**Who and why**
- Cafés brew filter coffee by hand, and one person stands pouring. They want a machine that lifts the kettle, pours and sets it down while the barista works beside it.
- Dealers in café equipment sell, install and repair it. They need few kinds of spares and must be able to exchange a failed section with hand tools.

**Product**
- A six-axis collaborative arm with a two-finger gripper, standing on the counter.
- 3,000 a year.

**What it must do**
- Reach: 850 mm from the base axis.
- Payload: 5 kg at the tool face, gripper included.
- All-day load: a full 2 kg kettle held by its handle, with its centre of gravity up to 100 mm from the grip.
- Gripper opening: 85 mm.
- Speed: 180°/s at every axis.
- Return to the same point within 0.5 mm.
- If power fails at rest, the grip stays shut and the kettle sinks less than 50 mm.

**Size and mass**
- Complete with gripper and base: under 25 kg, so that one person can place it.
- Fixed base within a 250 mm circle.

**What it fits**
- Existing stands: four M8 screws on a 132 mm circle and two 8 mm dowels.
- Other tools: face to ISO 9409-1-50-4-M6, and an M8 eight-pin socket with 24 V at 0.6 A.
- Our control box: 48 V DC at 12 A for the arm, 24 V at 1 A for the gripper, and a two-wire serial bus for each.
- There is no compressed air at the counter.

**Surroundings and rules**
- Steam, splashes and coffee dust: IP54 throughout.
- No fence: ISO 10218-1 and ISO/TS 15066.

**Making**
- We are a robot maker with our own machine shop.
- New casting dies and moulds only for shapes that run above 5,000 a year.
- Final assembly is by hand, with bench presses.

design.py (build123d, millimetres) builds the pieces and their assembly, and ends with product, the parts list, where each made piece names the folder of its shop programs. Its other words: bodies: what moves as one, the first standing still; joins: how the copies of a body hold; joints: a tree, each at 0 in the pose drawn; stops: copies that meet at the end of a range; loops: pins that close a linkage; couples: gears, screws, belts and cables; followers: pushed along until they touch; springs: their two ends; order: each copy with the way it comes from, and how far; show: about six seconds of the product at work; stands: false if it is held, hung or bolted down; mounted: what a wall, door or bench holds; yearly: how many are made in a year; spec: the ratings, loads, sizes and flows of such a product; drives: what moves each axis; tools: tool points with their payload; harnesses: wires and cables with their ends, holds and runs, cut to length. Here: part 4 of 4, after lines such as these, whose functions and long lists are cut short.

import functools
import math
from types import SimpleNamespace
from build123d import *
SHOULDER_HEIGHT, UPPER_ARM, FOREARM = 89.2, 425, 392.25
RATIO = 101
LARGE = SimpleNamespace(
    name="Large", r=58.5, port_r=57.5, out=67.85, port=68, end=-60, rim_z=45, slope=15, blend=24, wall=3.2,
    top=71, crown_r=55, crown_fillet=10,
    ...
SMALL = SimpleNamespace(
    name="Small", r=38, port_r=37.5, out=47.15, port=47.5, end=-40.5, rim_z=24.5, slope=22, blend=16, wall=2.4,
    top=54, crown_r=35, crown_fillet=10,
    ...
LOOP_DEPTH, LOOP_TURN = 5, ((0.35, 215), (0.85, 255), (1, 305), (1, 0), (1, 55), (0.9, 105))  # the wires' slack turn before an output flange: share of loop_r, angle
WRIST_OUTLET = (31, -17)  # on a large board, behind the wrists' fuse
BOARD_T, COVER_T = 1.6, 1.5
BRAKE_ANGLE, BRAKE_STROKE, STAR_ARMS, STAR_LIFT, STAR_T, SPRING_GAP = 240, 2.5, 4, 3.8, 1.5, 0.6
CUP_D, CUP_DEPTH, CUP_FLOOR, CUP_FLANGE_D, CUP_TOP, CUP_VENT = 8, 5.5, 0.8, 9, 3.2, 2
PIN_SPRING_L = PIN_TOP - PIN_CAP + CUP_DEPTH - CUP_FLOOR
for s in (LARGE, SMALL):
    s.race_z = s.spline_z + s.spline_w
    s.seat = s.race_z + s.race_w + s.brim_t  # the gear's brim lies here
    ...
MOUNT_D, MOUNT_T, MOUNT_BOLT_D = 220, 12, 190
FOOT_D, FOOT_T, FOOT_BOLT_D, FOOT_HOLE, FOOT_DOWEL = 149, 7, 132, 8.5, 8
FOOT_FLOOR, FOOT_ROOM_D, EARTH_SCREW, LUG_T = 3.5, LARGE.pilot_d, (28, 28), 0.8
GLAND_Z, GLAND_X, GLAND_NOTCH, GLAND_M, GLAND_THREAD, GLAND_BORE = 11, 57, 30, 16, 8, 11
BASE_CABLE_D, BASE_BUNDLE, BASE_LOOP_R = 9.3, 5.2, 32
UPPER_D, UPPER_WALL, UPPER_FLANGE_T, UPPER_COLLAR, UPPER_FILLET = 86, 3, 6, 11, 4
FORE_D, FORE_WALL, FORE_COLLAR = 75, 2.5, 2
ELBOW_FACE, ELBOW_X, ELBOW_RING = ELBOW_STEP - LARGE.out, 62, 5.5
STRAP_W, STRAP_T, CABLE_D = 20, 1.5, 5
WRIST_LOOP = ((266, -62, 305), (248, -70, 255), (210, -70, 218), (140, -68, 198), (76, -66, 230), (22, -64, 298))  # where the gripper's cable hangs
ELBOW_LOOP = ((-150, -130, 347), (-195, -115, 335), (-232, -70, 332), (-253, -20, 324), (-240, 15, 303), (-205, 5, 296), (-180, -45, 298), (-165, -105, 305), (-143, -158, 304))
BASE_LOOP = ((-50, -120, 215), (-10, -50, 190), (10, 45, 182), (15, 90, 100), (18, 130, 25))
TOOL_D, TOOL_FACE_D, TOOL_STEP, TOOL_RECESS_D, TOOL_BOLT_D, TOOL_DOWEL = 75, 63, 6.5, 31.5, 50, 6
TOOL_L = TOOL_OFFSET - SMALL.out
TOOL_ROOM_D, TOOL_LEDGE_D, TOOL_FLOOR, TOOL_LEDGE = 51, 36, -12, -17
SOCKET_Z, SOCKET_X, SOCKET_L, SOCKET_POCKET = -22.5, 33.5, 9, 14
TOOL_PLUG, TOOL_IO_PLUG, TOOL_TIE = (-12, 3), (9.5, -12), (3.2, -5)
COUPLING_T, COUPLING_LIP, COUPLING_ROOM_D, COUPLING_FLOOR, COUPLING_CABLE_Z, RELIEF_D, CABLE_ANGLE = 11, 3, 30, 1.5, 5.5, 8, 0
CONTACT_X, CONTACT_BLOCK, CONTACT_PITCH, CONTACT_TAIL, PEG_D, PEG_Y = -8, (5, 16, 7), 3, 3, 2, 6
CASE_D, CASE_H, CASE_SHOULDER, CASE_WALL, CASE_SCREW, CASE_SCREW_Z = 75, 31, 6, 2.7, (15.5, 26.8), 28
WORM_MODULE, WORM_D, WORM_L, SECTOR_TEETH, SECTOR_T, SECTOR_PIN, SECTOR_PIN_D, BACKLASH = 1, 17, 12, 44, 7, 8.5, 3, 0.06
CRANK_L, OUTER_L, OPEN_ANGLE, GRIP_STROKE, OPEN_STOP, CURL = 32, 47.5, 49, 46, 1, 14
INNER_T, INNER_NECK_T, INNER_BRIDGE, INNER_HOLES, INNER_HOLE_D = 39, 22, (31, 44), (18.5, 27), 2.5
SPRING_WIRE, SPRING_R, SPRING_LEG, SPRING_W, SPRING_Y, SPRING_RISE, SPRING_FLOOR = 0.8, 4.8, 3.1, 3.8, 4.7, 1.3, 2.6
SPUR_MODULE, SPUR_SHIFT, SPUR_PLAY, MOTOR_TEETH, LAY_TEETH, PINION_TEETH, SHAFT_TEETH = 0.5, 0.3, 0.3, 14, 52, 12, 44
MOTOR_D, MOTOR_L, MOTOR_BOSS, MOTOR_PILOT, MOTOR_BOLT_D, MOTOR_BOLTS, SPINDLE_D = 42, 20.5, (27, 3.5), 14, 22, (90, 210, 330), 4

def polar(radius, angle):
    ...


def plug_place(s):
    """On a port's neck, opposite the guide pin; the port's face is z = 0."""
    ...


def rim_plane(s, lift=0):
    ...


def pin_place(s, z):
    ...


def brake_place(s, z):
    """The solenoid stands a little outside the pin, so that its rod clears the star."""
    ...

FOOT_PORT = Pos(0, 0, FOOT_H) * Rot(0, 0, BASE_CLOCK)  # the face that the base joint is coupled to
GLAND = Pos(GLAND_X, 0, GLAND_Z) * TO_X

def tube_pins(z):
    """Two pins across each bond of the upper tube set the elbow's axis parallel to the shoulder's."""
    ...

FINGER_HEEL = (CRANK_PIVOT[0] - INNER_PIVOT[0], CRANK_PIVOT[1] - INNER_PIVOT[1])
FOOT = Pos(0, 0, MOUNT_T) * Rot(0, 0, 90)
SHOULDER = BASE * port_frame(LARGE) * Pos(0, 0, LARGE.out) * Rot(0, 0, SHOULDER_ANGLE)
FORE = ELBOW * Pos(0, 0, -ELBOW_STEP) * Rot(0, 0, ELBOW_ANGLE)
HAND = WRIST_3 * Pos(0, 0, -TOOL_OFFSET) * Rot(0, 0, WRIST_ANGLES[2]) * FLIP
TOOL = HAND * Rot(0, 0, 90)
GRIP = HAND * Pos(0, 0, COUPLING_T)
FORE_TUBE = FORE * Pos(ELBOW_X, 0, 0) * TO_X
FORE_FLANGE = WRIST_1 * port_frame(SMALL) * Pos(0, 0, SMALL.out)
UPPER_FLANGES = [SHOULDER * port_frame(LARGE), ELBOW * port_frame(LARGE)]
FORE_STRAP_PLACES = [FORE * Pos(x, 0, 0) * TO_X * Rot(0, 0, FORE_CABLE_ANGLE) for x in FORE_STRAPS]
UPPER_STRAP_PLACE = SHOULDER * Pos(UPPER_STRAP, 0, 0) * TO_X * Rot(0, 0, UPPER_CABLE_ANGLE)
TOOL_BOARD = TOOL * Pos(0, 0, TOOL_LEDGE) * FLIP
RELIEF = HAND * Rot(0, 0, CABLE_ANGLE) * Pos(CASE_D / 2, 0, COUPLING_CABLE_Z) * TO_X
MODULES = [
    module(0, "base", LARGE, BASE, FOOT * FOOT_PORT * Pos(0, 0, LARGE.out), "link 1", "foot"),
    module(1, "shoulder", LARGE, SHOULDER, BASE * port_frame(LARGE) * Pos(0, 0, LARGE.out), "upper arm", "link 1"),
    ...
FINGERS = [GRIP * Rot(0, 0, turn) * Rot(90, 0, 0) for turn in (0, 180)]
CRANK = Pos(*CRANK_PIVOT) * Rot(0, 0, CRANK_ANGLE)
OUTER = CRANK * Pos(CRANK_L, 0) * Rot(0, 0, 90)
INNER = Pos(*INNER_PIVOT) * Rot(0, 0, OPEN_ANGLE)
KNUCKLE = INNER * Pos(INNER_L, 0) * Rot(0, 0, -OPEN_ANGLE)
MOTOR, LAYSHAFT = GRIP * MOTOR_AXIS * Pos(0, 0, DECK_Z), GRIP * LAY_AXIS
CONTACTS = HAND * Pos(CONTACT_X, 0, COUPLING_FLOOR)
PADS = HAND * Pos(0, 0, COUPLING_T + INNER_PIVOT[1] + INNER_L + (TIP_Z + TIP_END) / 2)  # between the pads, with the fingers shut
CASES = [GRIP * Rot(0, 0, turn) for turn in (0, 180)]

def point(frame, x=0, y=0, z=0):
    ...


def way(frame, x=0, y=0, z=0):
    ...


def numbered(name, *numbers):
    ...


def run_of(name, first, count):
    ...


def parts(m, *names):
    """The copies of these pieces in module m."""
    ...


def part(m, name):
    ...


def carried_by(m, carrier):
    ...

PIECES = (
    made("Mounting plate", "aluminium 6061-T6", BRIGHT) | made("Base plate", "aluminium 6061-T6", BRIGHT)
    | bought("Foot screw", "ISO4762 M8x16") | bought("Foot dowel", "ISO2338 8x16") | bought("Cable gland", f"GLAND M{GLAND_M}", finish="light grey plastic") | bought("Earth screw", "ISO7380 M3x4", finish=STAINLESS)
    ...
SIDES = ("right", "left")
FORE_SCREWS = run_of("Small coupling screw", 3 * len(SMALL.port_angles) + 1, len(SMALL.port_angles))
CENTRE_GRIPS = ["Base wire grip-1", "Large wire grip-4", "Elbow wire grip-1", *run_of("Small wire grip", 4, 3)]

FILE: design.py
BODIES = {
    "foot": ["Mounting plate-1", "Base plate-1"], "link 1": [],
    "upper arm": ["Upper tube-1", *run_of("Upper flange", 1, 2), *run_of("Upper flange screw", 1, 20), *run_of("Tube pin", 1, 4), "Upper arm strap-1"],
    "forearm": ["Elbow fitting-1", "Guide pin-8", "Grease plug-8", "Forearm tube-1", "Forearm flange-1", *run_of("Tube screw", 1, 4), *FORE_SCREWS, "Small slide ring-4", "Small seal band-4", *run_of("Forearm strap", 1, 2)],
    "link 4": [], "link 5": [],
    "hand": ["Tool flange-1", "Guide pin-9", "Side screw-1", "Tool board-1", *run_of("Board screw", 1, 4), "Tool socket-1", "Tool dowel-1", "Gripper coupling-1", *run_of("Tool screw", 1, 4),
             "Strain relief-1", "Contact block-1", *run_of("Case dowel", 1, 2), *run_of("Gripper post", 1, 2), "Gripper board-1", *run_of("Case half", 1, 2), *run_of("Light pipe", 1, 2),
             *run_of("Case bush", 1, 9), *run_of("Case screw", 1, 4), "Palm pad-1", "Carrier-1", *run_of("Dowel sleeve", 1, 4), *run_of("Carrier screw", 1, 4), "Deck-1", *run_of("Deck screw", 1, 2),
             *run_of("Deck dowel", 1, 2), "Gripper motor-1", *run_of("Motor screw", 1, 3), *run_of("Lay bush", 1, 2), "Worm bearing outer ring-1", "Thrust bearing housing washer-1",
             "Thrust block-1", *run_of("Block dowel", 1, 2)],
    "gripper spindle": ["Motor spindle-1", "Motor gear-1"], "layshaft": ["Layshaft-1", "Lay gear-1"],
    "worm shaft": ["Worm shaft-1", "Shaft gear-1", "Worm bearing inner ring-1", "Thrust bearing shaft washer-1"]}


def pressed(into, *copies):
    return [[copy, into, "press"] for copy in copies]


JOINS = [*pressed("Mounting plate-1", *run_of("Foot dowel", 1, 2)), *pressed("Base plate-1", "Guide pin-7"), *pressed("Elbow fitting-1", "Guide pin-8"), *pressed("Tool flange-1", "Guide pin-9"),
         *[["Upper tube-1", flange, "glue"] for flange in run_of("Upper flange", 1, 2)], *pressed("Upper flange-1", *run_of("Tube pin", 1, 2)), *pressed("Upper flange-2", *run_of("Tube pin", 3, 2)),
         ["Forearm tube-1", "Elbow fitting-1", "glue"], ["Forearm tube-1", "Forearm flange-1", "glue"], ["Upper arm strap-1", "Upper tube-1", "tie"],
         *[[strap, "Forearm tube-1", "tie"] for strap in run_of("Forearm strap", 1, 2)], ["Small seal band-4", "Small slide ring-4", "press"],
         *pressed("Gripper coupling-1", "Tool dowel-1", "Strain relief-1", "Contact block-1", *run_of("Case dowel", 1, 2)), ["Palm pad-1", "Case half-1", "glue"],
         *pressed("Case half-1", "Light pipe-1", *run_of("Case bush", 1, 4)), *pressed("Case half-2", "Light pipe-2", *run_of("Case bush", 5, 4)),
         *pressed("Carrier-1", "Worm bearing outer ring-1", "Lay bush-2", *run_of("Dowel sleeve", 1, 4), *run_of("Deck dowel", 1, 2)), *pressed("Deck-1", "Lay bush-1"),
         *pressed("Thrust block-1", "Case bush-9", *run_of("Block dowel", 1, 2)),
         *pressed("Motor spindle-1", "Motor gear-1"), *pressed("Layshaft-1", "Lay gear-1"), *pressed("Worm shaft-1", "Shaft gear-1", "Worm bearing inner ring-1")]
JOINTS, COUPLES, DRIVES, STOPS, SPRINGS, LOOPS, FOLLOWERS = [], [], [], [], [], [], []


def hinge(name, on, moves, frame, travel=None, **more):
    return {"name": name, "type": "hinge", "on": on, "moves": moves, "at": point(frame), "axis": way(frame, z=1), **({"range": travel} if travel else {}), **more}


def slide(name, on, frame, stroke):
    return {"name": name, "type": "slide", "on": on, "moves": name, "at": point(frame), "axis": way(frame, z=1), "range": [0, stroke]}


for m in MODULES:
    s, housing_moves = m.size, m.index < 2
    rotor, star, brake, pin = [f"{m.name} {carrier}" for carrier in ("rotor", "star", "brake", "pin")]
    BODIES[m.housing_body] += [*carried_by(m, "housing"), CENTRE_GRIPS[m.index]]
    BODIES[m.output_body] += carried_by(m, "output")
    BODIES |= {f"{m.name} {carrier}": carried_by(m, carrier) for carrier in ("rotor", "star", "brake", "pin")}
    JOINS += [[part(m, a), part(m, b), how] for a, b, how in (
        ("stator", "housing", "glue"), ("shaft seal", "housing", "press"), ("motor bearing outer ring", "housing", "press"), ("Guide pin", "housing", "press"), ("rotor", "motor shaft", "glue"),
        ("wave generator", "motor shaft", "press"), ("encoder hub", "motor shaft", "glue"), ("encoder disc", "encoder hub", "glue"), ("tube bearing outer ring", "encoder hub", "press"),
        ("inner seal", "output flange", "press"), ("wire tube", "output flange", "glue"), ("tube bearing inner ring", "wire tube", "glue"), ("encoder ring", "wire tube", "glue"),
        ("wire bush", "wire tube", "press"), ("Brake guide", "rear plate", "press"), ("seal band", "slide ring", "press"), ("gasket", "cap", "glue"), ("Duct ball", "output flange", "press"),
        ("Optical reader", "joint board", "solder"), ("Magnetic reader", "joint board", "solder"))]
    JOINS += pressed(part(m, "motor shaft"), *parts(m, "motor bearing inner ring"))
    bodies = (m.output_body, m.housing_body) if housing_moves else (m.housing_body, m.output_body)
    cup = m.housing * pin_place(s, s.plate_top + CUP_FLOOR - CUP_DEPTH)
    JOINTS += [hinge(m.name, *bodies, m.housing, [-360, 360]), hinge(rotor, m.housing_body, rotor, m.housing),
               hinge(star, rotor, star, m.housing, holds_by=parts(m, "brake spring", "brake star")),
               slide(brake, m.housing_body, m.housing * brake_place(s, s.board_top), BRAKE_STROKE), slide(pin, m.housing_body, cup, BRAKE_STROKE)]
    COUPLES.append({"follows": rotor, "drive": m.name, "ratio": -RATIO if housing_moves else RATIO, "between": parts(m, "wave generator", "circular spline"), "unit": True})
    rated, peak = (108, 150) if s is LARGE else (11, 28)  # the gears' largest average and repeated peak torque
    DRIVES += [{"joint": m.name, "by": parts(m, "stator", "rotor"), "rated": rated, "peak": peak, "speed": 180, "brake": True},
               {"joint": brake, "by": parts(m, "Solenoid frame", "Solenoid plunger"), "rated": 2, "peak": 2.5, "speed": 100}]
    STOPS += [{"joint": brake, "at": at_end, "between": parts(m, "Solenoid plunger", "Solenoid frame")} for at_end in (0, BRAKE_STROKE)]
    FOLLOWERS.append({"joint": pin, "between": parts(m, "Brake pin", "Solenoid plunger"), "toward": 1})
    SPRINGS.append({"copy": part(m, "Brake pin spring"), "from": [m.housing_body, point(cup)], "to": [pin, point(cup, z=PIN_SPRING_L)]})

JOINTS += [hinge("worm shaft", "hand", "worm shaft", GRIP), hinge("layshaft", "hand", "layshaft", LAYSHAFT), hinge("gripper spindle", "hand", "gripper spindle", MOTOR)]
for k, (side, frame) in enumerate(zip(SIDES, FINGERS), 1):
    crank, outer, inner, finger, sector = f"{side} crank", f"{side} outer link", f"{side} inner link", f"{side} finger", f"{side.capitalize()} sector-1"
    crank_pins, (crank_bush, *finger_bushes) = [f"Crank pin-{k}", f"Sector pin-{k}"], run_of("Link bush", 3 * k - 2, 3)
    BODIES |= {crank: [f"Crank-{k}", sector, *crank_pins, crank_bush], outer: [f"Outer link-{k}", *run_of("Outer link pin", 2 * k - 1, 2)],
               inner: [f"Inner link-{k}", *run_of("Palm pin", 2 * k - 1, 2), f"Knuckle pin-{k}"],
               finger: [f"Finger-{k}", *finger_bushes, f"Finger spring-{k}", f"Fingertip-{k}", f"Finger pad-{k}", *run_of("Fingertip screw", 2 * k - 1, 2)]}
    JOINS += [*pressed(f"Crank-{k}", *crank_pins, crank_bush), *pressed(sector, *crank_pins), *pressed(*BODIES[outer]), *pressed(*BODIES[inner]), *pressed(f"Finger-{k}", *finger_bushes),
              [f"Finger pad-{k}", f"Fingertip-{k}", "glue"]]
    JOINTS += [hinge("grip" if k == 1 else crank, "hand", crank, frame * CRANK, [-OPEN_STOP, GRIP_STROKE]),
               hinge(f"{side} curl", crank, outer, frame * OUTER, [-CURL, 0]),
               hinge(inner, "hand", inner, frame * INNER), hinge(finger, inner, finger, frame * KNUCKLE)]
    STOPS.append({"joint": f"{side} curl", "at": -CURL, "between": [f"Outer link-{k}", f"Crank-{k}"]})
    LOOPS.append({"between": [outer, finger], "at": point(frame * KNUCKLE, *FINGER_HEEL), "axis": way(frame, z=1)})
    FOLLOWERS.append({"joint": f"{side} curl", "between": [f"Outer link-{k}", f"Crank-{k}"], "toward": 1})
    SPRINGS.append({"copy": f"Finger spring-{k}", "from": [finger, point(frame * KNUCKLE, 9.5, -SPRING_LEG, SPRING_Y + SPRING_RISE)],
                    "to": [inner, point(frame * INNER, INNER_BRIDGE[1] - 4, SPRING_LEG, SPRING_Y - SPRING_RISE)]})
STOPS.append({"joint": "grip", "at": -OPEN_STOP, "between": ["Crank-1", "Case half-1"]})  # the controller finds its zero there
COUPLES += [{"follows": "worm shaft", "drive": "grip", "ratio": SECTOR_TEETH, "between": ["Worm shaft-1", "Right sector-1"]},
            {"follows": "left crank", "drive": "worm shaft", "ratio": 1 / SECTOR_TEETH, "between": ["Left sector-1", "Worm shaft-1"]},
            {"follows": "layshaft", "drive": "worm shaft", "ratio": -SHAFT_TEETH / PINION_TEETH, "between": ["Layshaft-1", "Shaft gear-1"]},
            {"follows": "gripper spindle", "drive": "layshaft", "ratio": -LAY_TEETH / MOTOR_TEETH, "between": ["Motor gear-1", "Lay gear-1"]}]
# 599 to 1, of which spurs and worm pass 38 %: 157 to 208 N a finger at the motor's rated 2.3 A, and 227 to 300 N at the board's limit of 3.5 A.
# At full speed rotor and gears store 0.35 J. The board brakes when the current rises; on a rigid part, at 1000 N/mm, they run on to 190 N a finger,
# and the motor's 1.6 N m at the worm backs out of 300 N with 1.3.
# The controller stays below that: it closes at a quarter of full speed with at most 1.2 A, for 82 to 109 N a finger.
DRIVES.append({"joint": "grip", "by": ["Gripper motor-1", "Motor spindle-1"], "rated": 18, "peak": 26, "speed": 65})


# ---------------------------------------------------------------- order of assembly
# Screws and posts go in with thread locker, but for those of the caps; gears, worms and the seals' lips are greased.
def put(copies, frame=None, direction=(0, 0, 1), travel=40, **more):
    return {"put": copies, **({"from": way(frame, *direction), "travel": travel} if frame else {}), **more}


def twist_on(group, flange, s, flange_moves):
    """The heads pass the keyholes, and a short twist seats them."""
    sense = -1 if flange_moves else 1
    return put([f"@{group}"], flange, (0, 0, -sense), 20, turn={"at": point(flange), "axis": way(flange, z=1), "angle": sense * s.twist})


def close_gap(ring, band):
    return [put([ring], in_place="opened"), put([band], in_place="opened")]


def flange_screws(k):
    """They are brought in beside the tube, five from each side."""
    moves = lambda side: [[round(length * v, 3) for v in way(UPPER_FLANGES[k], *direction)] for length, direction in ((20, (0, 0, 1)), (70, (0, side, 0)))]
    return [put(run_of("Upper flange screw", 10 * k + first, 5), path=moves(side)) for first, side in ((1, 1), (6, -1))]


def module_steps(m, port_screws=()):
    """No press load passes through a bearing's balls: a sleeve, put in through the seal's empty seat, backs the front bearing's inner ring while the shaft goes in,
    and the shaft stands on its far end for the rear bearing and the wave generator."""
    frame, top, bottom = m.housing, (0, 0, 1), (0, 0, -1)
    add_in = lambda direction, *names, travel=90: put(parts(m, *names), frame, direction, travel)
    bearings = list(zip(parts(m, "motor bearing outer ring"), parts(m, "motor bearing inner ring")))
    return [
        {"group": f"{m.name} shaft", "steps": [put(parts(m, "motor shaft")), add_in(top, "rotor")]},
        {"group": f"{m.name} plate", "steps": [put(parts(m, "rear plate")), add_in(top, "Brake guide")]},
        {"group": f"{m.name} flange", "steps": [put(parts(m, "output flange")), put(parts(m, "Duct ball"), m.output, (-1, 0, 0), 10), add_in(top, "inner seal"), add_in(top, "wire tube"), add_in(bottom, "wire bush")]},
        {"group": f"{m.name} hub", "steps": [put(parts(m, "encoder hub")), add_in(top, "tube bearing outer ring", "tube bearing inner ring"), add_in(top, "encoder disc")]},
        {"group": f"{m.name} board", "steps": [put(parts(m, "joint board")), add_in(top, "Encoder bracket"), add_in(bottom, "Bracket screw"),
                                               add_in(top, "Solenoid frame", "Solenoid plunger"), add_in(bottom, "Solenoid screw"),
                                               *[add_in(top, name) for name in ("Optical reader", "Magnetic reader", "Reader screw")], put(parts(m, "wire grip"), in_place="opened")]},
        {"group": m.name, "steps": [
            put(parts(m, "housing")), add_in((1, 0, 0), "Guide pin"), add_in(top, "stator", "windings"), put(list(bearings[0]), frame, top, 100),
            put([f"@{m.name} shaft"], frame, top, 130), add_in(bottom, "shaft seal"), put(list(bearings[1]), frame, top, 60), add_in(top, "bearing spring"), put([f"@{m.name} plate"], frame, top, 90), add_in(top, "Plate post"),
            *[add_in(top, name) for name in ("Brake pin spring", "Brake pin", "brake star", "brake spring")], put(parts(m, "retaining ring"), in_place="opened"),
            add_in(bottom, "flexspline"), add_in(bottom, "wave generator"), add_in(bottom, "output bearing outer ring", "output bearing inner ring"), add_in(bottom, "gear screw"),
            add_in(bottom, "circular spline"), put([f"@{m.name} flange"], frame, bottom, 130), add_in(bottom, "spline screw"),
            put([f"@{m.name} hub"], frame, top, 60), add_in(top, "encoder ring"), put([f"@{m.name} board"], frame, top, 60),
            *[add_in(top, name) for name in ("board post", "cover plate", "Cap post", "Grease plug")], put([CENTRE_GRIPS[m.index]], in_place="opened"),
            *([put(port_screws, frame, (1, 0, 0), 20)] if port_screws else [])]}]


def cap_steps(m):
    return [{"group": f"{m.name} cap", "steps": [put(parts(m, "cap")), put(parts(m, "gasket"), m.housing * rim_plane(m.size).location, (0, 0, -1), 20)]},
            put([f"@{m.name} cap"], m.housing), put(parts(m, "Cap screw"), m.housing)]


def finger_steps(k, side, frame):
    pin, (crank_bush, *finger_bushes) = lambda *copies: put(list(copies), frame, travel=40), run_of("Link bush", 3 * k - 2, 3)
    return [{"group": f"{side} crank", "steps": [put([f"Crank-{k}"]), put([f"{side.capitalize()} sector-1"], frame * CRANK, (-1, 0, 0), 30), pin(f"Crank pin-{k}", f"Sector pin-{k}", crank_bush)]},
            {"group": f"{side} finger", "steps": [put([f"Finger-{k}"]), pin(*finger_bushes), put([f"Fingertip-{k}"], frame, (-1, 0, 0), 15), put(run_of("Fingertip screw", 2 * k - 1, 2), frame, (1, 0, 0), 15),
                                                  put([f"Finger pad-{k}"], frame, (-1, 0, 0), 10), put([f"Finger spring-{k}"], frame, travel=10),
                                                  put([f"Inner link-{k}"], frame * INNER, (-1, 0, 0), 25), pin(f"Knuckle pin-{k}")]}]


def gripper_steps():
    """The drive is built on its carrier, the halves close over it, and the gripper is tried before it goes on the arm."""
    above, below = lambda *copies: put(list(copies), GRIP, travel=50), lambda *copies: put(list(copies), GRIP, (0, 0, -1), 30)
    return [
        *[step for k, (side, frame) in enumerate(zip(SIDES, FINGERS), 1) for step in finger_steps(k, side, frame)],
        *[{"group": f"case {k}", "steps": [put([f"Case half-{k}"]), put(run_of("Case bush", 4 * k - 3, 2), case, (0, -1, 0), 20), put([*run_of("Case bush", 4 * k - 1, 2), f"Light pipe-{k}"], case, (0, 1, 0), 20)]}
          for k, case in enumerate(CASES, 1)],
        {"group": "layshaft", "steps": [put(["Layshaft-1"]), below("Lay gear-1")]},
        {"group": "motor", "steps": [put(["Gripper motor-1", "Motor spindle-1"]), above("Motor gear-1")]},
        {"group": "deck", "steps": [put(["Deck-1"]), above("Lay bush-1"), below("@motor"), above(*run_of("Motor screw", 1, 3))]},
        {"group": "thrust block", "steps": [put(["Thrust block-1"]), above("Case bush-9"), put(run_of("Block dowel", 1, 2), GRIP, (0, 1, 0), 30)]},
        {"group": "gripper", "steps": [
            put(["Carrier-1"]), above("Worm bearing outer ring-1", "Worm bearing inner ring-1"), below("Lay bush-2", *run_of("Deck dowel", 1, 2)),
            *[put(run_of("Dowel sleeve", 2 * k - 1, 2), case, (0, 1, 0), 10) for k, case in enumerate(CASES, 1)],
            above("Worm shaft-1"), below("Shaft gear-1"), below("@layshaft"), below("@deck"), below(*run_of("Deck screw", 1, 2)), below(*run_of("Gripper post", 1, 2)),
            below("Gripper board-1"), below(*run_of("Board screw", 3, 2)), above("Thrust bearing shaft washer-1", "Thrust bearing housing washer-1"), above("@thrust block"),
            *[put([f"@{side} crank"], frame, (1, 0, 0), 30) for side, frame in zip(SIDES, FINGERS)],
            *[step for k, case in enumerate(CASES, 1) for step in (put([f"@case {k}"], case, (0, 1, 0)), put(run_of("Carrier screw", 2 * k - 1, 2), case, (0, 1, 0), 20))],
            put(["Palm pad-1"], GRIP, travel=10),
            *[step for k, (side, frame) in enumerate(zip(SIDES, FINGERS), 1) for step in (
                put([f"@{side} finger"], frame * INNER, (1, 0, 0), 45), put([f"Palm pin-{2 * k - 1}"], frame), put([f"Palm pin-{2 * k}"], frame, (0, 0, -1)),
                put([f"Outer link-{k}"], frame * OUTER, (0, -1, 0), 25), put(run_of("Outer link pin", 2 * k - 1, 2), frame))]]}]


base, shoulder, elbow, wrist_1, wrist_2, wrist_3 = MODULES
ORDER = [
    {"group": "foot", "steps": [put(["Base plate-1"]), put(["Cable gland-1"], FOOT * GLAND), put(["Grease plug-7"], FOOT * FOOT_PORT * plug_place(LARGE))]},
    put(["Mounting plate-1"]), put(run_of("Foot dowel", 1, 2), FOOT), put(["@foot"], FOOT), put(run_of("Foot screw", 1, 4), FOOT),
    put(["Earth screw-1", "Guide pin-7", *parts(base, "coupling screw")], FOOT), *module_steps(base, parts(shoulder, "coupling screw")), twist_on("base", base.output, LARGE, True), *close_gap(*parts(base, "slide ring", "seal band")),
    *module_steps(shoulder), twist_on("shoulder", shoulder.output, LARGE, True), *close_gap(*parts(shoulder, "slide ring", "seal band")),
    {"group": "upper tube", "steps": [put(["Upper tube-1"]), *[put([f"Upper flange-{k}"], flange, (0, 0, -1)) for k, flange in enumerate(UPPER_FLANGES, 1)],
                                      *[put([f"Tube pin-{k}"], place, travel=10) for k, place in enumerate((flange * pin for flange in UPPER_FLANGES for pin in tube_pins(0)), 1)]]},
    put(["@upper tube"], UPPER_FLANGES[0]), *flange_screws(0),
    *module_steps(elbow), put(["@elbow"], UPPER_FLANGES[0]), *flange_screws(1),
    {"group": "forearm", "steps": [put(["Elbow fitting-1"]), put(["Forearm tube-1"], FORE_TUBE), put(["Forearm flange-1"], FORE_TUBE), put(numbered("Tube screw", 1, 3), FORE_TUBE, (1, 0, 0), 15),
                                   put(numbered("Tube screw", 2, 4), FORE_TUBE, (-1, 0, 0), 15), put(["Grease plug-8"], FORE, (-1, 0, 0), 15), put(["Guide pin-8", *parts(elbow, "coupling screw")], FORE)]},
    twist_on("forearm", elbow.output, LARGE, False), *close_gap(*parts(elbow, "slide ring", "seal band")),
    *module_steps(wrist_1, FORE_SCREWS), twist_on("wrist 1", FORE_FLANGE, SMALL, False), *close_gap("Small slide ring-4", "Small seal band-4"),
    *module_steps(wrist_2, parts(wrist_1, "coupling screw")), twist_on("wrist 2", wrist_1.output, SMALL, False), *close_gap(*parts(wrist_1, "slide ring", "seal band")),
    *module_steps(wrist_3, parts(wrist_2, "coupling screw")), twist_on("wrist 3", wrist_2.output, SMALL, False), *close_gap(*parts(wrist_2, "slide ring", "seal band")),
    {"group": "tool flange", "steps": [put(["Tool flange-1"]), put(["Tool board-1"], TOOL_BOARD), put(run_of("Board screw", 1, 2), TOOL_BOARD), put(["Tool socket-1", "Side screw-1"], TOOL, (1, 0, 0)),
                                       put(["Guide pin-9", *parts(wrist_3, "coupling screw")], TOOL_BOARD)]},
    twist_on("tool flange", wrist_3.output, SMALL, False), *close_gap(*parts(wrist_3, "slide ring", "seal band")),
    *[step for m in MODULES for step in cap_steps(m)],
    {"group": "coupling", "steps": [put(["Gripper coupling-1"]), put(["Tool dowel-1", "Contact block-1", *run_of("Case dowel", 1, 2)], HAND), put(["Strain relief-1"], RELIEF)]},
    put(["@coupling"], HAND), put(run_of("Tool screw", 1, 4), HAND), *gripper_steps(),
    put(["@gripper"], GRIP), put(run_of("Case screw", 1, 4), GRIP),
    *[put([strap], in_place="wound") for strap in ("Forearm strap-1", "Forearm strap-2", "Upper arm strap-1")]]

# ---------------------------------------------------------------- wiring
# Supply: 48 V, 12 A, earthed, from the control box through the base cable, and on from joint to joint; the controller shares it out among the axes.
# The stop button slows the arm under power; then the box cuts the 48 V, and the brakes fall in. The cable's earth core and screen are screwed to the base plate.
# The box also holds the fuses of both supplies (12 A, 1 A), the resistor that takes the braking energy, and the bus's first termination.
# The wrists' thinner wires leave the elbow's board at J9, behind a fuse of 3 A; the tool board has one of 1 A.
# Each joint board makes 12 V, 0.6 A (gate drivers, brake) and 3.3 V, 0.1 A (processor, encoders, bus).
# The tool board makes 24 V, 0.6 A for its socket, at J2, which is off until its processor turns it on; its logic has a converter of its own, and its two outputs have protected switches.
# A thermistor on each drive's board reads its bridges' heat; the windings' heat is worked out from the current.
# Joint motor: the board's three half bridges, by the motor leads to J5; each phase's current is read both ways. Brake solenoid: Q7, soldered at J8. Encoder readers: soldered at J6 and J7.
# Bus: RS-485, one twisted pair from the control box through all joint boards to the tool board. Every board, the gripper's too, has an SM712 TVS array where its bus comes in.
# Through a joint the fine-stranded wires lie loose, side by side, and make a slack turn round its axis, which winds up and unwinds as the joint turns.
# Gripper: 24 V, 1 A and its own RS-485 pair from the control box, by the grey cable and the coupling's contacts. Its board has the same inverter, with the motor at J2 and its Hall sensors at J3;
# the measured current sets the grip. The controller holds it to 1.2 A in the motor; the board's own limit is 3.5 A, which at a standstill is 0.6 A in the cable.
ALIKE = "the sockets of one kind on a board have the same pins"

def plugs(m, end, from_port):
    """A joint board's power and bus plugs, the grip that holds their wires, and the runs between."""
    s, frame, side, first = m.size, m.housing, 1 if from_port else -1, 3 if from_port else 1
    outlet = m is elbow and not from_port
    sockets = {f"power {end}": (9, WRIST_OUTLET) if outlet else (first, (s.power_plug[0], side * s.power_plug[1])), f"bus {end}": (first + 1, (s.bus_plug[0], side * s.bus_plug[1]))}
    ends = {name: {"board": part(m, "joint board"), "ref": f"J{ref}", "keyed": ALIKE, "fitted_in_place": not from_port} for name, (ref, _) in sockets.items()}
    grip, (gx, gy), z = (part(m, "wire grip"), s.grip, s.board_z) if from_port else (CENTRE_GRIPS[m.index], (0, 0), s.cover_z)
    hold = {f"grip {end}": {"by": grip, "at": point(frame, gx, gy, z + BOARD_T / 2), "along": way(frame, z=1)}}
    lengths = ((50, 60) if from_port else (55, 70)) if s is LARGE else ((40, 44) if from_port else (40, 36))
    power, bus = [[f"grip {end}", length, point(frame, (gx + x) / 2, (gy + y) / 2, s.top - 7), name] for length, (name, (_, (x, y))) in zip(lengths, sockets.items())]
    return ends, hold, [power, {"via": bus, "cover": "twisted"}]


def down_the_tube(m):
    return [point(m.housing, z=m.size.stator_z), point(m.housing, z=m.size.recess_z - 1)]


def slack_turn(frame, radius, z):
    """From the tube's mouth outward and round the axis; it ends on its way to -x."""
    return [point(frame, *polar(share * radius, angle), z) for share, angle in LOOP_TURN]


def before_the_flange(m):
    return slack_turn(m.output, m.size.loop_r, -m.size.out - LOOP_DEPTH)


def in_at_the_port(m):
    return [point(m.housing, m.size.port - 4, 2, 5)]


def pairs(gauge, amps, power=("power a.1", "power a.2", "power b.1", "power b.2"), bus=("bus a.1", "bus a.2", "bus b.1", "bus b.2"), plus="+48V"):
    """Pin 1 of a power plug is its minus."""
    return [["GND", power[0], power[2], f"AWG{gauge} silicone black", amps], [plus, power[1], power[3], f"AWG{gauge} silicone red", amps],
            ["BUS_A", bus[0], bus[2], "AWG26 silicone white twisted pair", 0.06], ["BUS_B", bus[1], bus[3], "AWG26 silicone black twisted pair", 0.06]]


def harness(name, after, ends, holds, runs, **conductors):
    return {"name": name, "after": after, "ends": ends, "holds": holds, "runs": runs, **conductors}


def joint_to_joint(name, after, a, a_from_port, b, length, between, wires):
    (ends_a, grip_a, runs_a), (ends_b, grip_b, runs_b) = plugs(a, "a", a_from_port), plugs(b, "b", True)
    trunk = ["grip a", length, *(in_at_the_port(a) if a_from_port else down_the_tube(a)), *between, *in_at_the_port(b), "grip b"]
    return harness(name, after, ends_a | ends_b, grip_a | grip_b, [{"via": trunk, "cover": "ties"} if a_from_port else trunk, *runs_a, *runs_b], wires=wires)


def motor_leads(m):
    s, frame, (x, y, _) = m.size, m.housing, m.size.board_notch
    ends = {"motor": {"on": part(m, "windings"), "by": "lead", "at": point(frame, s.lead_r + 1, 0, s.stator_z + s.stack + s.winding), "out": way(frame, z=1), "row": way(frame, y=1)},
            "board": {"board": part(m, "joint board"), "ref": "J5"}}
    gauge, amps, length = (16, 10, 75) if s is LARGE else (24, 2, 55)
    run = ["motor", length, point(frame, x + 3, y, s.board_z), point(frame, (x + 3 + s.motor_plug) / 2, y / 2, s.top - 9), "board"]
    wires = [[phase, f"motor.{k}", f"board.{k}", f"AWG{gauge} silicone {colour}", amps] for k, (phase, colour) in enumerate(zip("UVW", ("blue", "green", "yellow")), 1)]
    return harness(f"{m.name} motor leads", part(m, "cover plate"), ends, {}, [run], wires=wires)


def base_cable():
    ends, grip, runs = plugs(base, "b", False)
    ends |= {"box": {"by": "open", "at": point(FOOT, 220, 0, BASE_CABLE_D / 2 - MOUNT_T), "out": way(FOOT, x=-1)},
             "strip": {"by": "strip", "at": point(FOOT, FOOT_ROOM_D / 2 - 6, 0, GLAND_Z), "along": way(FOOT, x=1)},
             "earth": {"on": "Earth screw-1", "by": "ring M3", "at": point(FOOT, *EARTH_SCREW, FOOT_FLOOR), "out": way(FOOT, y=-1), "row": way(FOOT, z=1), "after": "Earth screw-1"}}
    holds = grip | {"gland": {"by": "Cable gland-1", "at": point(FOOT, GLAND_X + 19.5, 0, GLAND_Z), "along": way(FOOT, x=1)}}
    cores = [["GND", "1", "1", "black", 12], ["+48V", "2", "2", "red", 12], ["BUS_A", "3", "3", "white 0.14 mm2", 0.06], ["BUS_B", "4", "4", "black 0.14 mm2", 0.06], ["PE", "5", "5", "green-yellow", 0]]
    turn = slack_turn(FOOT * Rot(0, 0, 180), BASE_LOOP_R, GLAND_Z)
    trunk = ["strip", 320, *reversed([*down_the_tube(base), *turn]), "grip b"]
    return harness("Base cable", "@base", ends, holds, [["box", 147, "gland", 37, "strip"], trunk, ["strip", 25, "earth"], *runs],
                   cables=[{"kind": "5x1.5 black screened cable", "d": BASE_CABLE_D, "from": "box", "to": "strip", "cores": cores}],
                   wires=[*pairs(16, 12, ("strip.1", "strip.2", "power b.1", "power b.2"), ("strip.3", "strip.4", "bus b.1", "bus b.2")), ["PE", "strip.5", "earth.1", "AWG16 silicone green-yellow"]])


def shoulder_wires():
    (ends_a, grip_a, runs_a), (ends_b, grip_b, runs_b) = plugs(base, "a", True), plugs(shoulder, "b", False)
    trunk = ["grip a", 310, *in_at_the_port(base), *reversed([*down_the_tube(shoulder), *before_the_flange(shoulder)]), "grip b"]
    return harness("Shoulder wires", "@shoulder", ends_a | ends_b, grip_a | grip_b, [trunk, *runs_a, *runs_b], wires=pairs(18, 12))


def tool_wires():
    ends, holds, runs = plugs(wrist_3, "a", False)
    ends |= {"tool": {"board": "Tool board-1", "ref": "J1"}}
    holds |= {"tie": {"tie": "Tool board-1", "at": point(TOOL_BOARD, 0, TOOL_TIE[1], BOARD_T + SMALL.bundle / 2 + 0.5), "along": way(TOOL_BOARD, y=1)}}
    turn = slack_turn(TOOL_BOARD * Rot(0, 0, -30), SMALL.loop_r, TOOL_LEDGE + TOOL_L - LOOP_DEPTH)
    trunk = ["grip a", 178, *down_the_tube(wrist_3), *turn, point(TOOL_BOARD, 0, 8, 7), "tie"]
    return harness("Tool wires", "@wrist 3", ends, holds, [trunk, ["tie", 24, point(TOOL_BOARD, TOOL_PLUG[0] / 2, -13, 5), "tool"], *runs],
                   wires=pairs(24, 0.4, ("power a.1", "power a.2", "tool.1", "tool.2"), ("bus a.1", "bus a.2", "tool.3", "tool.4")))


def unit_leads(name, after, unit, at_unit, socket, length, gauge, leads, **plug):
    """The leads that a bought unit comes with, in one plug."""
    ends = {"unit": {"on": unit, "by": "lead", "at": point(at_unit), "out": way(at_unit, x=1), "row": way(at_unit, y=1)}, "board": {"board": socket[0], "ref": socket[1], **plug}}
    wires = [[net, f"unit.{k}", f"board.{k}", f"AWG{gauge} {colour}", amps] for k, (net, colour, amps) in enumerate(leads, 1)]
    return harness(name, after, ends, {}, [["unit", length, "board"]], wires=wires)


def socket_leads():
    leads = (("AN0", "white", 0.02), ("AN1", "brown", 0.02), ("IN1", "green", 0.02), ("IN0", "yellow", 0.02), ("+24V", "grey", 0.6), ("OUT1", "pink", 0.6), ("OUT0", "blue", 0.6), ("GND", "red", 0.6))
    tail = TOOL * Pos(SOCKET_X - SOCKET_L, 0, SOCKET_Z) * Rot(0, 0, 180)
    return unit_leads("Tool socket leads", "Tool socket-1", "Tool socket-1", tail, ("Tool board-1", "J2"), 24, 28, leads, fitted_in_place=True)


def gripper_motor_leads():
    rim = lambda angle: MOTOR * Rot(0, 0, angle) * Pos(MOTOR_D / 2, 0, -MOTOR_BOSS[1] - 0.8)
    phases, halls = zip("UVW", ("red", "black", "white")), zip(("+3V3", "GND", "HALL_U", "HALL_V", "HALL_W"), ("green", "blue", "yellow", "brown", "grey"))
    return [unit_leads("Gripper motor leads", "Gripper board-1", "Gripper motor-1", rim(-35), ("Gripper board-1", "J2"), 28, "24 silicone", [(*lead, 2.3) for lead in phases]),
            unit_leads("Gripper sensor leads", "Gripper board-1", "Gripper motor-1", rim(150), ("Gripper board-1", "J3"), 22, "28 silicone", [(*lead, 0.02) for lead in halls])]


def gripper_cable():
    """It hangs in a loop under the wrist and another under the elbow, and falls to the table behind the base."""
    strap = lambda name, place, tube_d: {"by": name, "at": point(place, (tube_d + CABLE_D) / 2), "along": way(place, z=1), "after": name}
    cups = CONTACTS * Pos(CONTACT_BLOCK[0] / 2 + CONTACT_TAIL, 0, COUPLING_CABLE_Z - COUPLING_FLOOR)
    ends = {"contacts": {"on": "Contact block-1", "by": "solder", "at": point(cups), "out": way(cups, x=1), "row": way(cups, y=1), "pitch": CONTACT_PITCH},
            "strip": {"by": "strip", "at": point(RELIEF, z=COUPLING_ROOM_D / 2 - CASE_D / 2 - 3), "along": way(RELIEF, z=1), "body": "hand"},
            "box": {"by": "open", "at": point(FOOT, 220, -20, CABLE_D / 2 - MOUNT_T), "out": way(FOOT, x=-1)}}
    holds = {"relief": {"by": "Strain relief-1", "at": point(RELIEF, z=-3), "along": way(RELIEF, z=1)}, "wrist": strap("Forearm strap-2", FORE_STRAP_PLACES[1], FORE_D),
             "elbow": strap("Forearm strap-1", FORE_STRAP_PLACES[0], FORE_D), "upper arm": strap("Upper arm strap-1", UPPER_STRAP_PLACE, UPPER_D)}
    run = ["strip", 22.5, "relief", 495, *map(list, WRIST_LOOP), "wrist", 89, "elbow", 555, *map(list, ELBOW_LOOP), "upper arm", 590, *map(list, BASE_LOOP), "box"]
    leads = (("+24V", "red", 1), ("GND", "black", 1), ("BUS_A", "white", 0.06), ("BUS_B", "green", 0.06))
    return harness("Gripper cable", "Tool screw-4", ends, holds, [["contacts", 14, "strip"], run],
                   cables=[{"kind": "4x0.14 grey robot cable", "d": CABLE_D, "from": "strip", "to": "box", "cores": [[net, str(k), str(k), colour, amps] for k, (net, colour, amps) in enumerate(leads, 1)]}],
                   wires=[[net, f"contacts.{k}", f"strip.{k}", f"AWG26 silicone {colour}", amps] for k, (net, colour, amps) in enumerate(leads, 1)])


HARNESSES = [
    *[motor_leads(m) for m in MODULES], base_cable(), shoulder_wires(),
    joint_to_joint("Upper arm wires", "@upper tube", shoulder, True, elbow, 390, [point(SHOULDER, UPPER_ARM / 2)], pairs(18, 12)),
    joint_to_joint("Forearm wires", "@forearm", elbow, False, wrist_1, 555, [point(FORE, 12, 0, 15), point(FORE, ELBOW_X), point(FORE, FOREARM - SMALL.port - 20)], pairs(24, 3, plus="WRISTS>+48V")),
    joint_to_joint("Wrist 1 wires", "@wrist 1", wrist_1, False, wrist_2, 198, before_the_flange(wrist_1), pairs(24, 2)),
    joint_to_joint("Wrist 2 wires", "@wrist 2", wrist_2, False, wrist_3, 198, before_the_flange(wrist_2), pairs(24, 1.2)),
    tool_wires(), socket_leads(), *gripper_motor_leads(), gripper_cable()]

product = {
    "name": "Six-axis collaborative arm with a two-finger gripper",
    "yearly": 3000,
    "pieces": PIECES,
    "bodies": BODIES,
    "joins": JOINS,
    "joints": JOINTS,
    "stops": STOPS,
    "loops": LOOPS,
    "couples": COUPLES,
    "followers": FOLLOWERS,
    "springs": SPRINGS,
    "drives": DRIVES,
    # The arm's 5 kg is rated at its tool face and includes the gripper. At the pads, on top of the gripper, 5 kg is a lift within the gears' peak torque; they carry 3.3 kg there without end.
    "tools": [{"on": "Case half-1", "at": point(PADS), "payload_kg": 5}],
    "harnesses": HARNESSES,
    "order": ORDER,
    # The grip is shown faster than the controller closes it: its 35 degrees take about 2.2 s.
    "show": [{"move": {"base": 1, "shoulder": -57, "elbow": 15, "wrist 1": -3, "wrist 2": -8}, "seconds": 1.3},
             {"move": {"grip": 35}, "seconds": 0.6},
             {"move": {"shoulder": -44, "elbow": 27, "wrist 1": 23}, "seconds": 0.7},
             {"move": {"base": -49, "shoulder": -37, "elbow": 20, "wrist 1": 22, "wrist 2": -13}, "seconds": 1},
             {"move": {"wrist 3": 55}, "seconds": 0.8},
             {"move": {"wrist 3": 0}, "seconds": 0.6},
             {"move": {"base": 1, "shoulder": -57, "elbow": 15, "wrist 1": -3, "wrist 2": -8}, "seconds": 1.2},
             {"move": {"grip": 0}, "seconds": 0.6},
             {"move": {"base": 0, "shoulder": 0, "elbow": 0, "wrist 1": 0, "wrist 2": 0}, "seconds": 1.1}],
    "stands": False,
    "mounted": ["Mounting plate-1"],
    "spec": {"grams": 18400 + 900 + 1200,  # arm, gripper, and an estimate for the mounting plate
             "volts": 48, "watts": 200, "ip": 54,  # the arm's sealing; the gripper, with its open linkage, is IP40
             "loads": [{"on": "Tool flange-1", "newtons": 100, "way": [0, 0, -1], "at": point(PADS)}],  # the payload, sped up with 1 g
             "mates": [["Tool flange-1", f"PCD {TOOL_BOLT_D}"], ["Base plate-1", f"PCD {FOOT_BOLT_D}"]]},
}
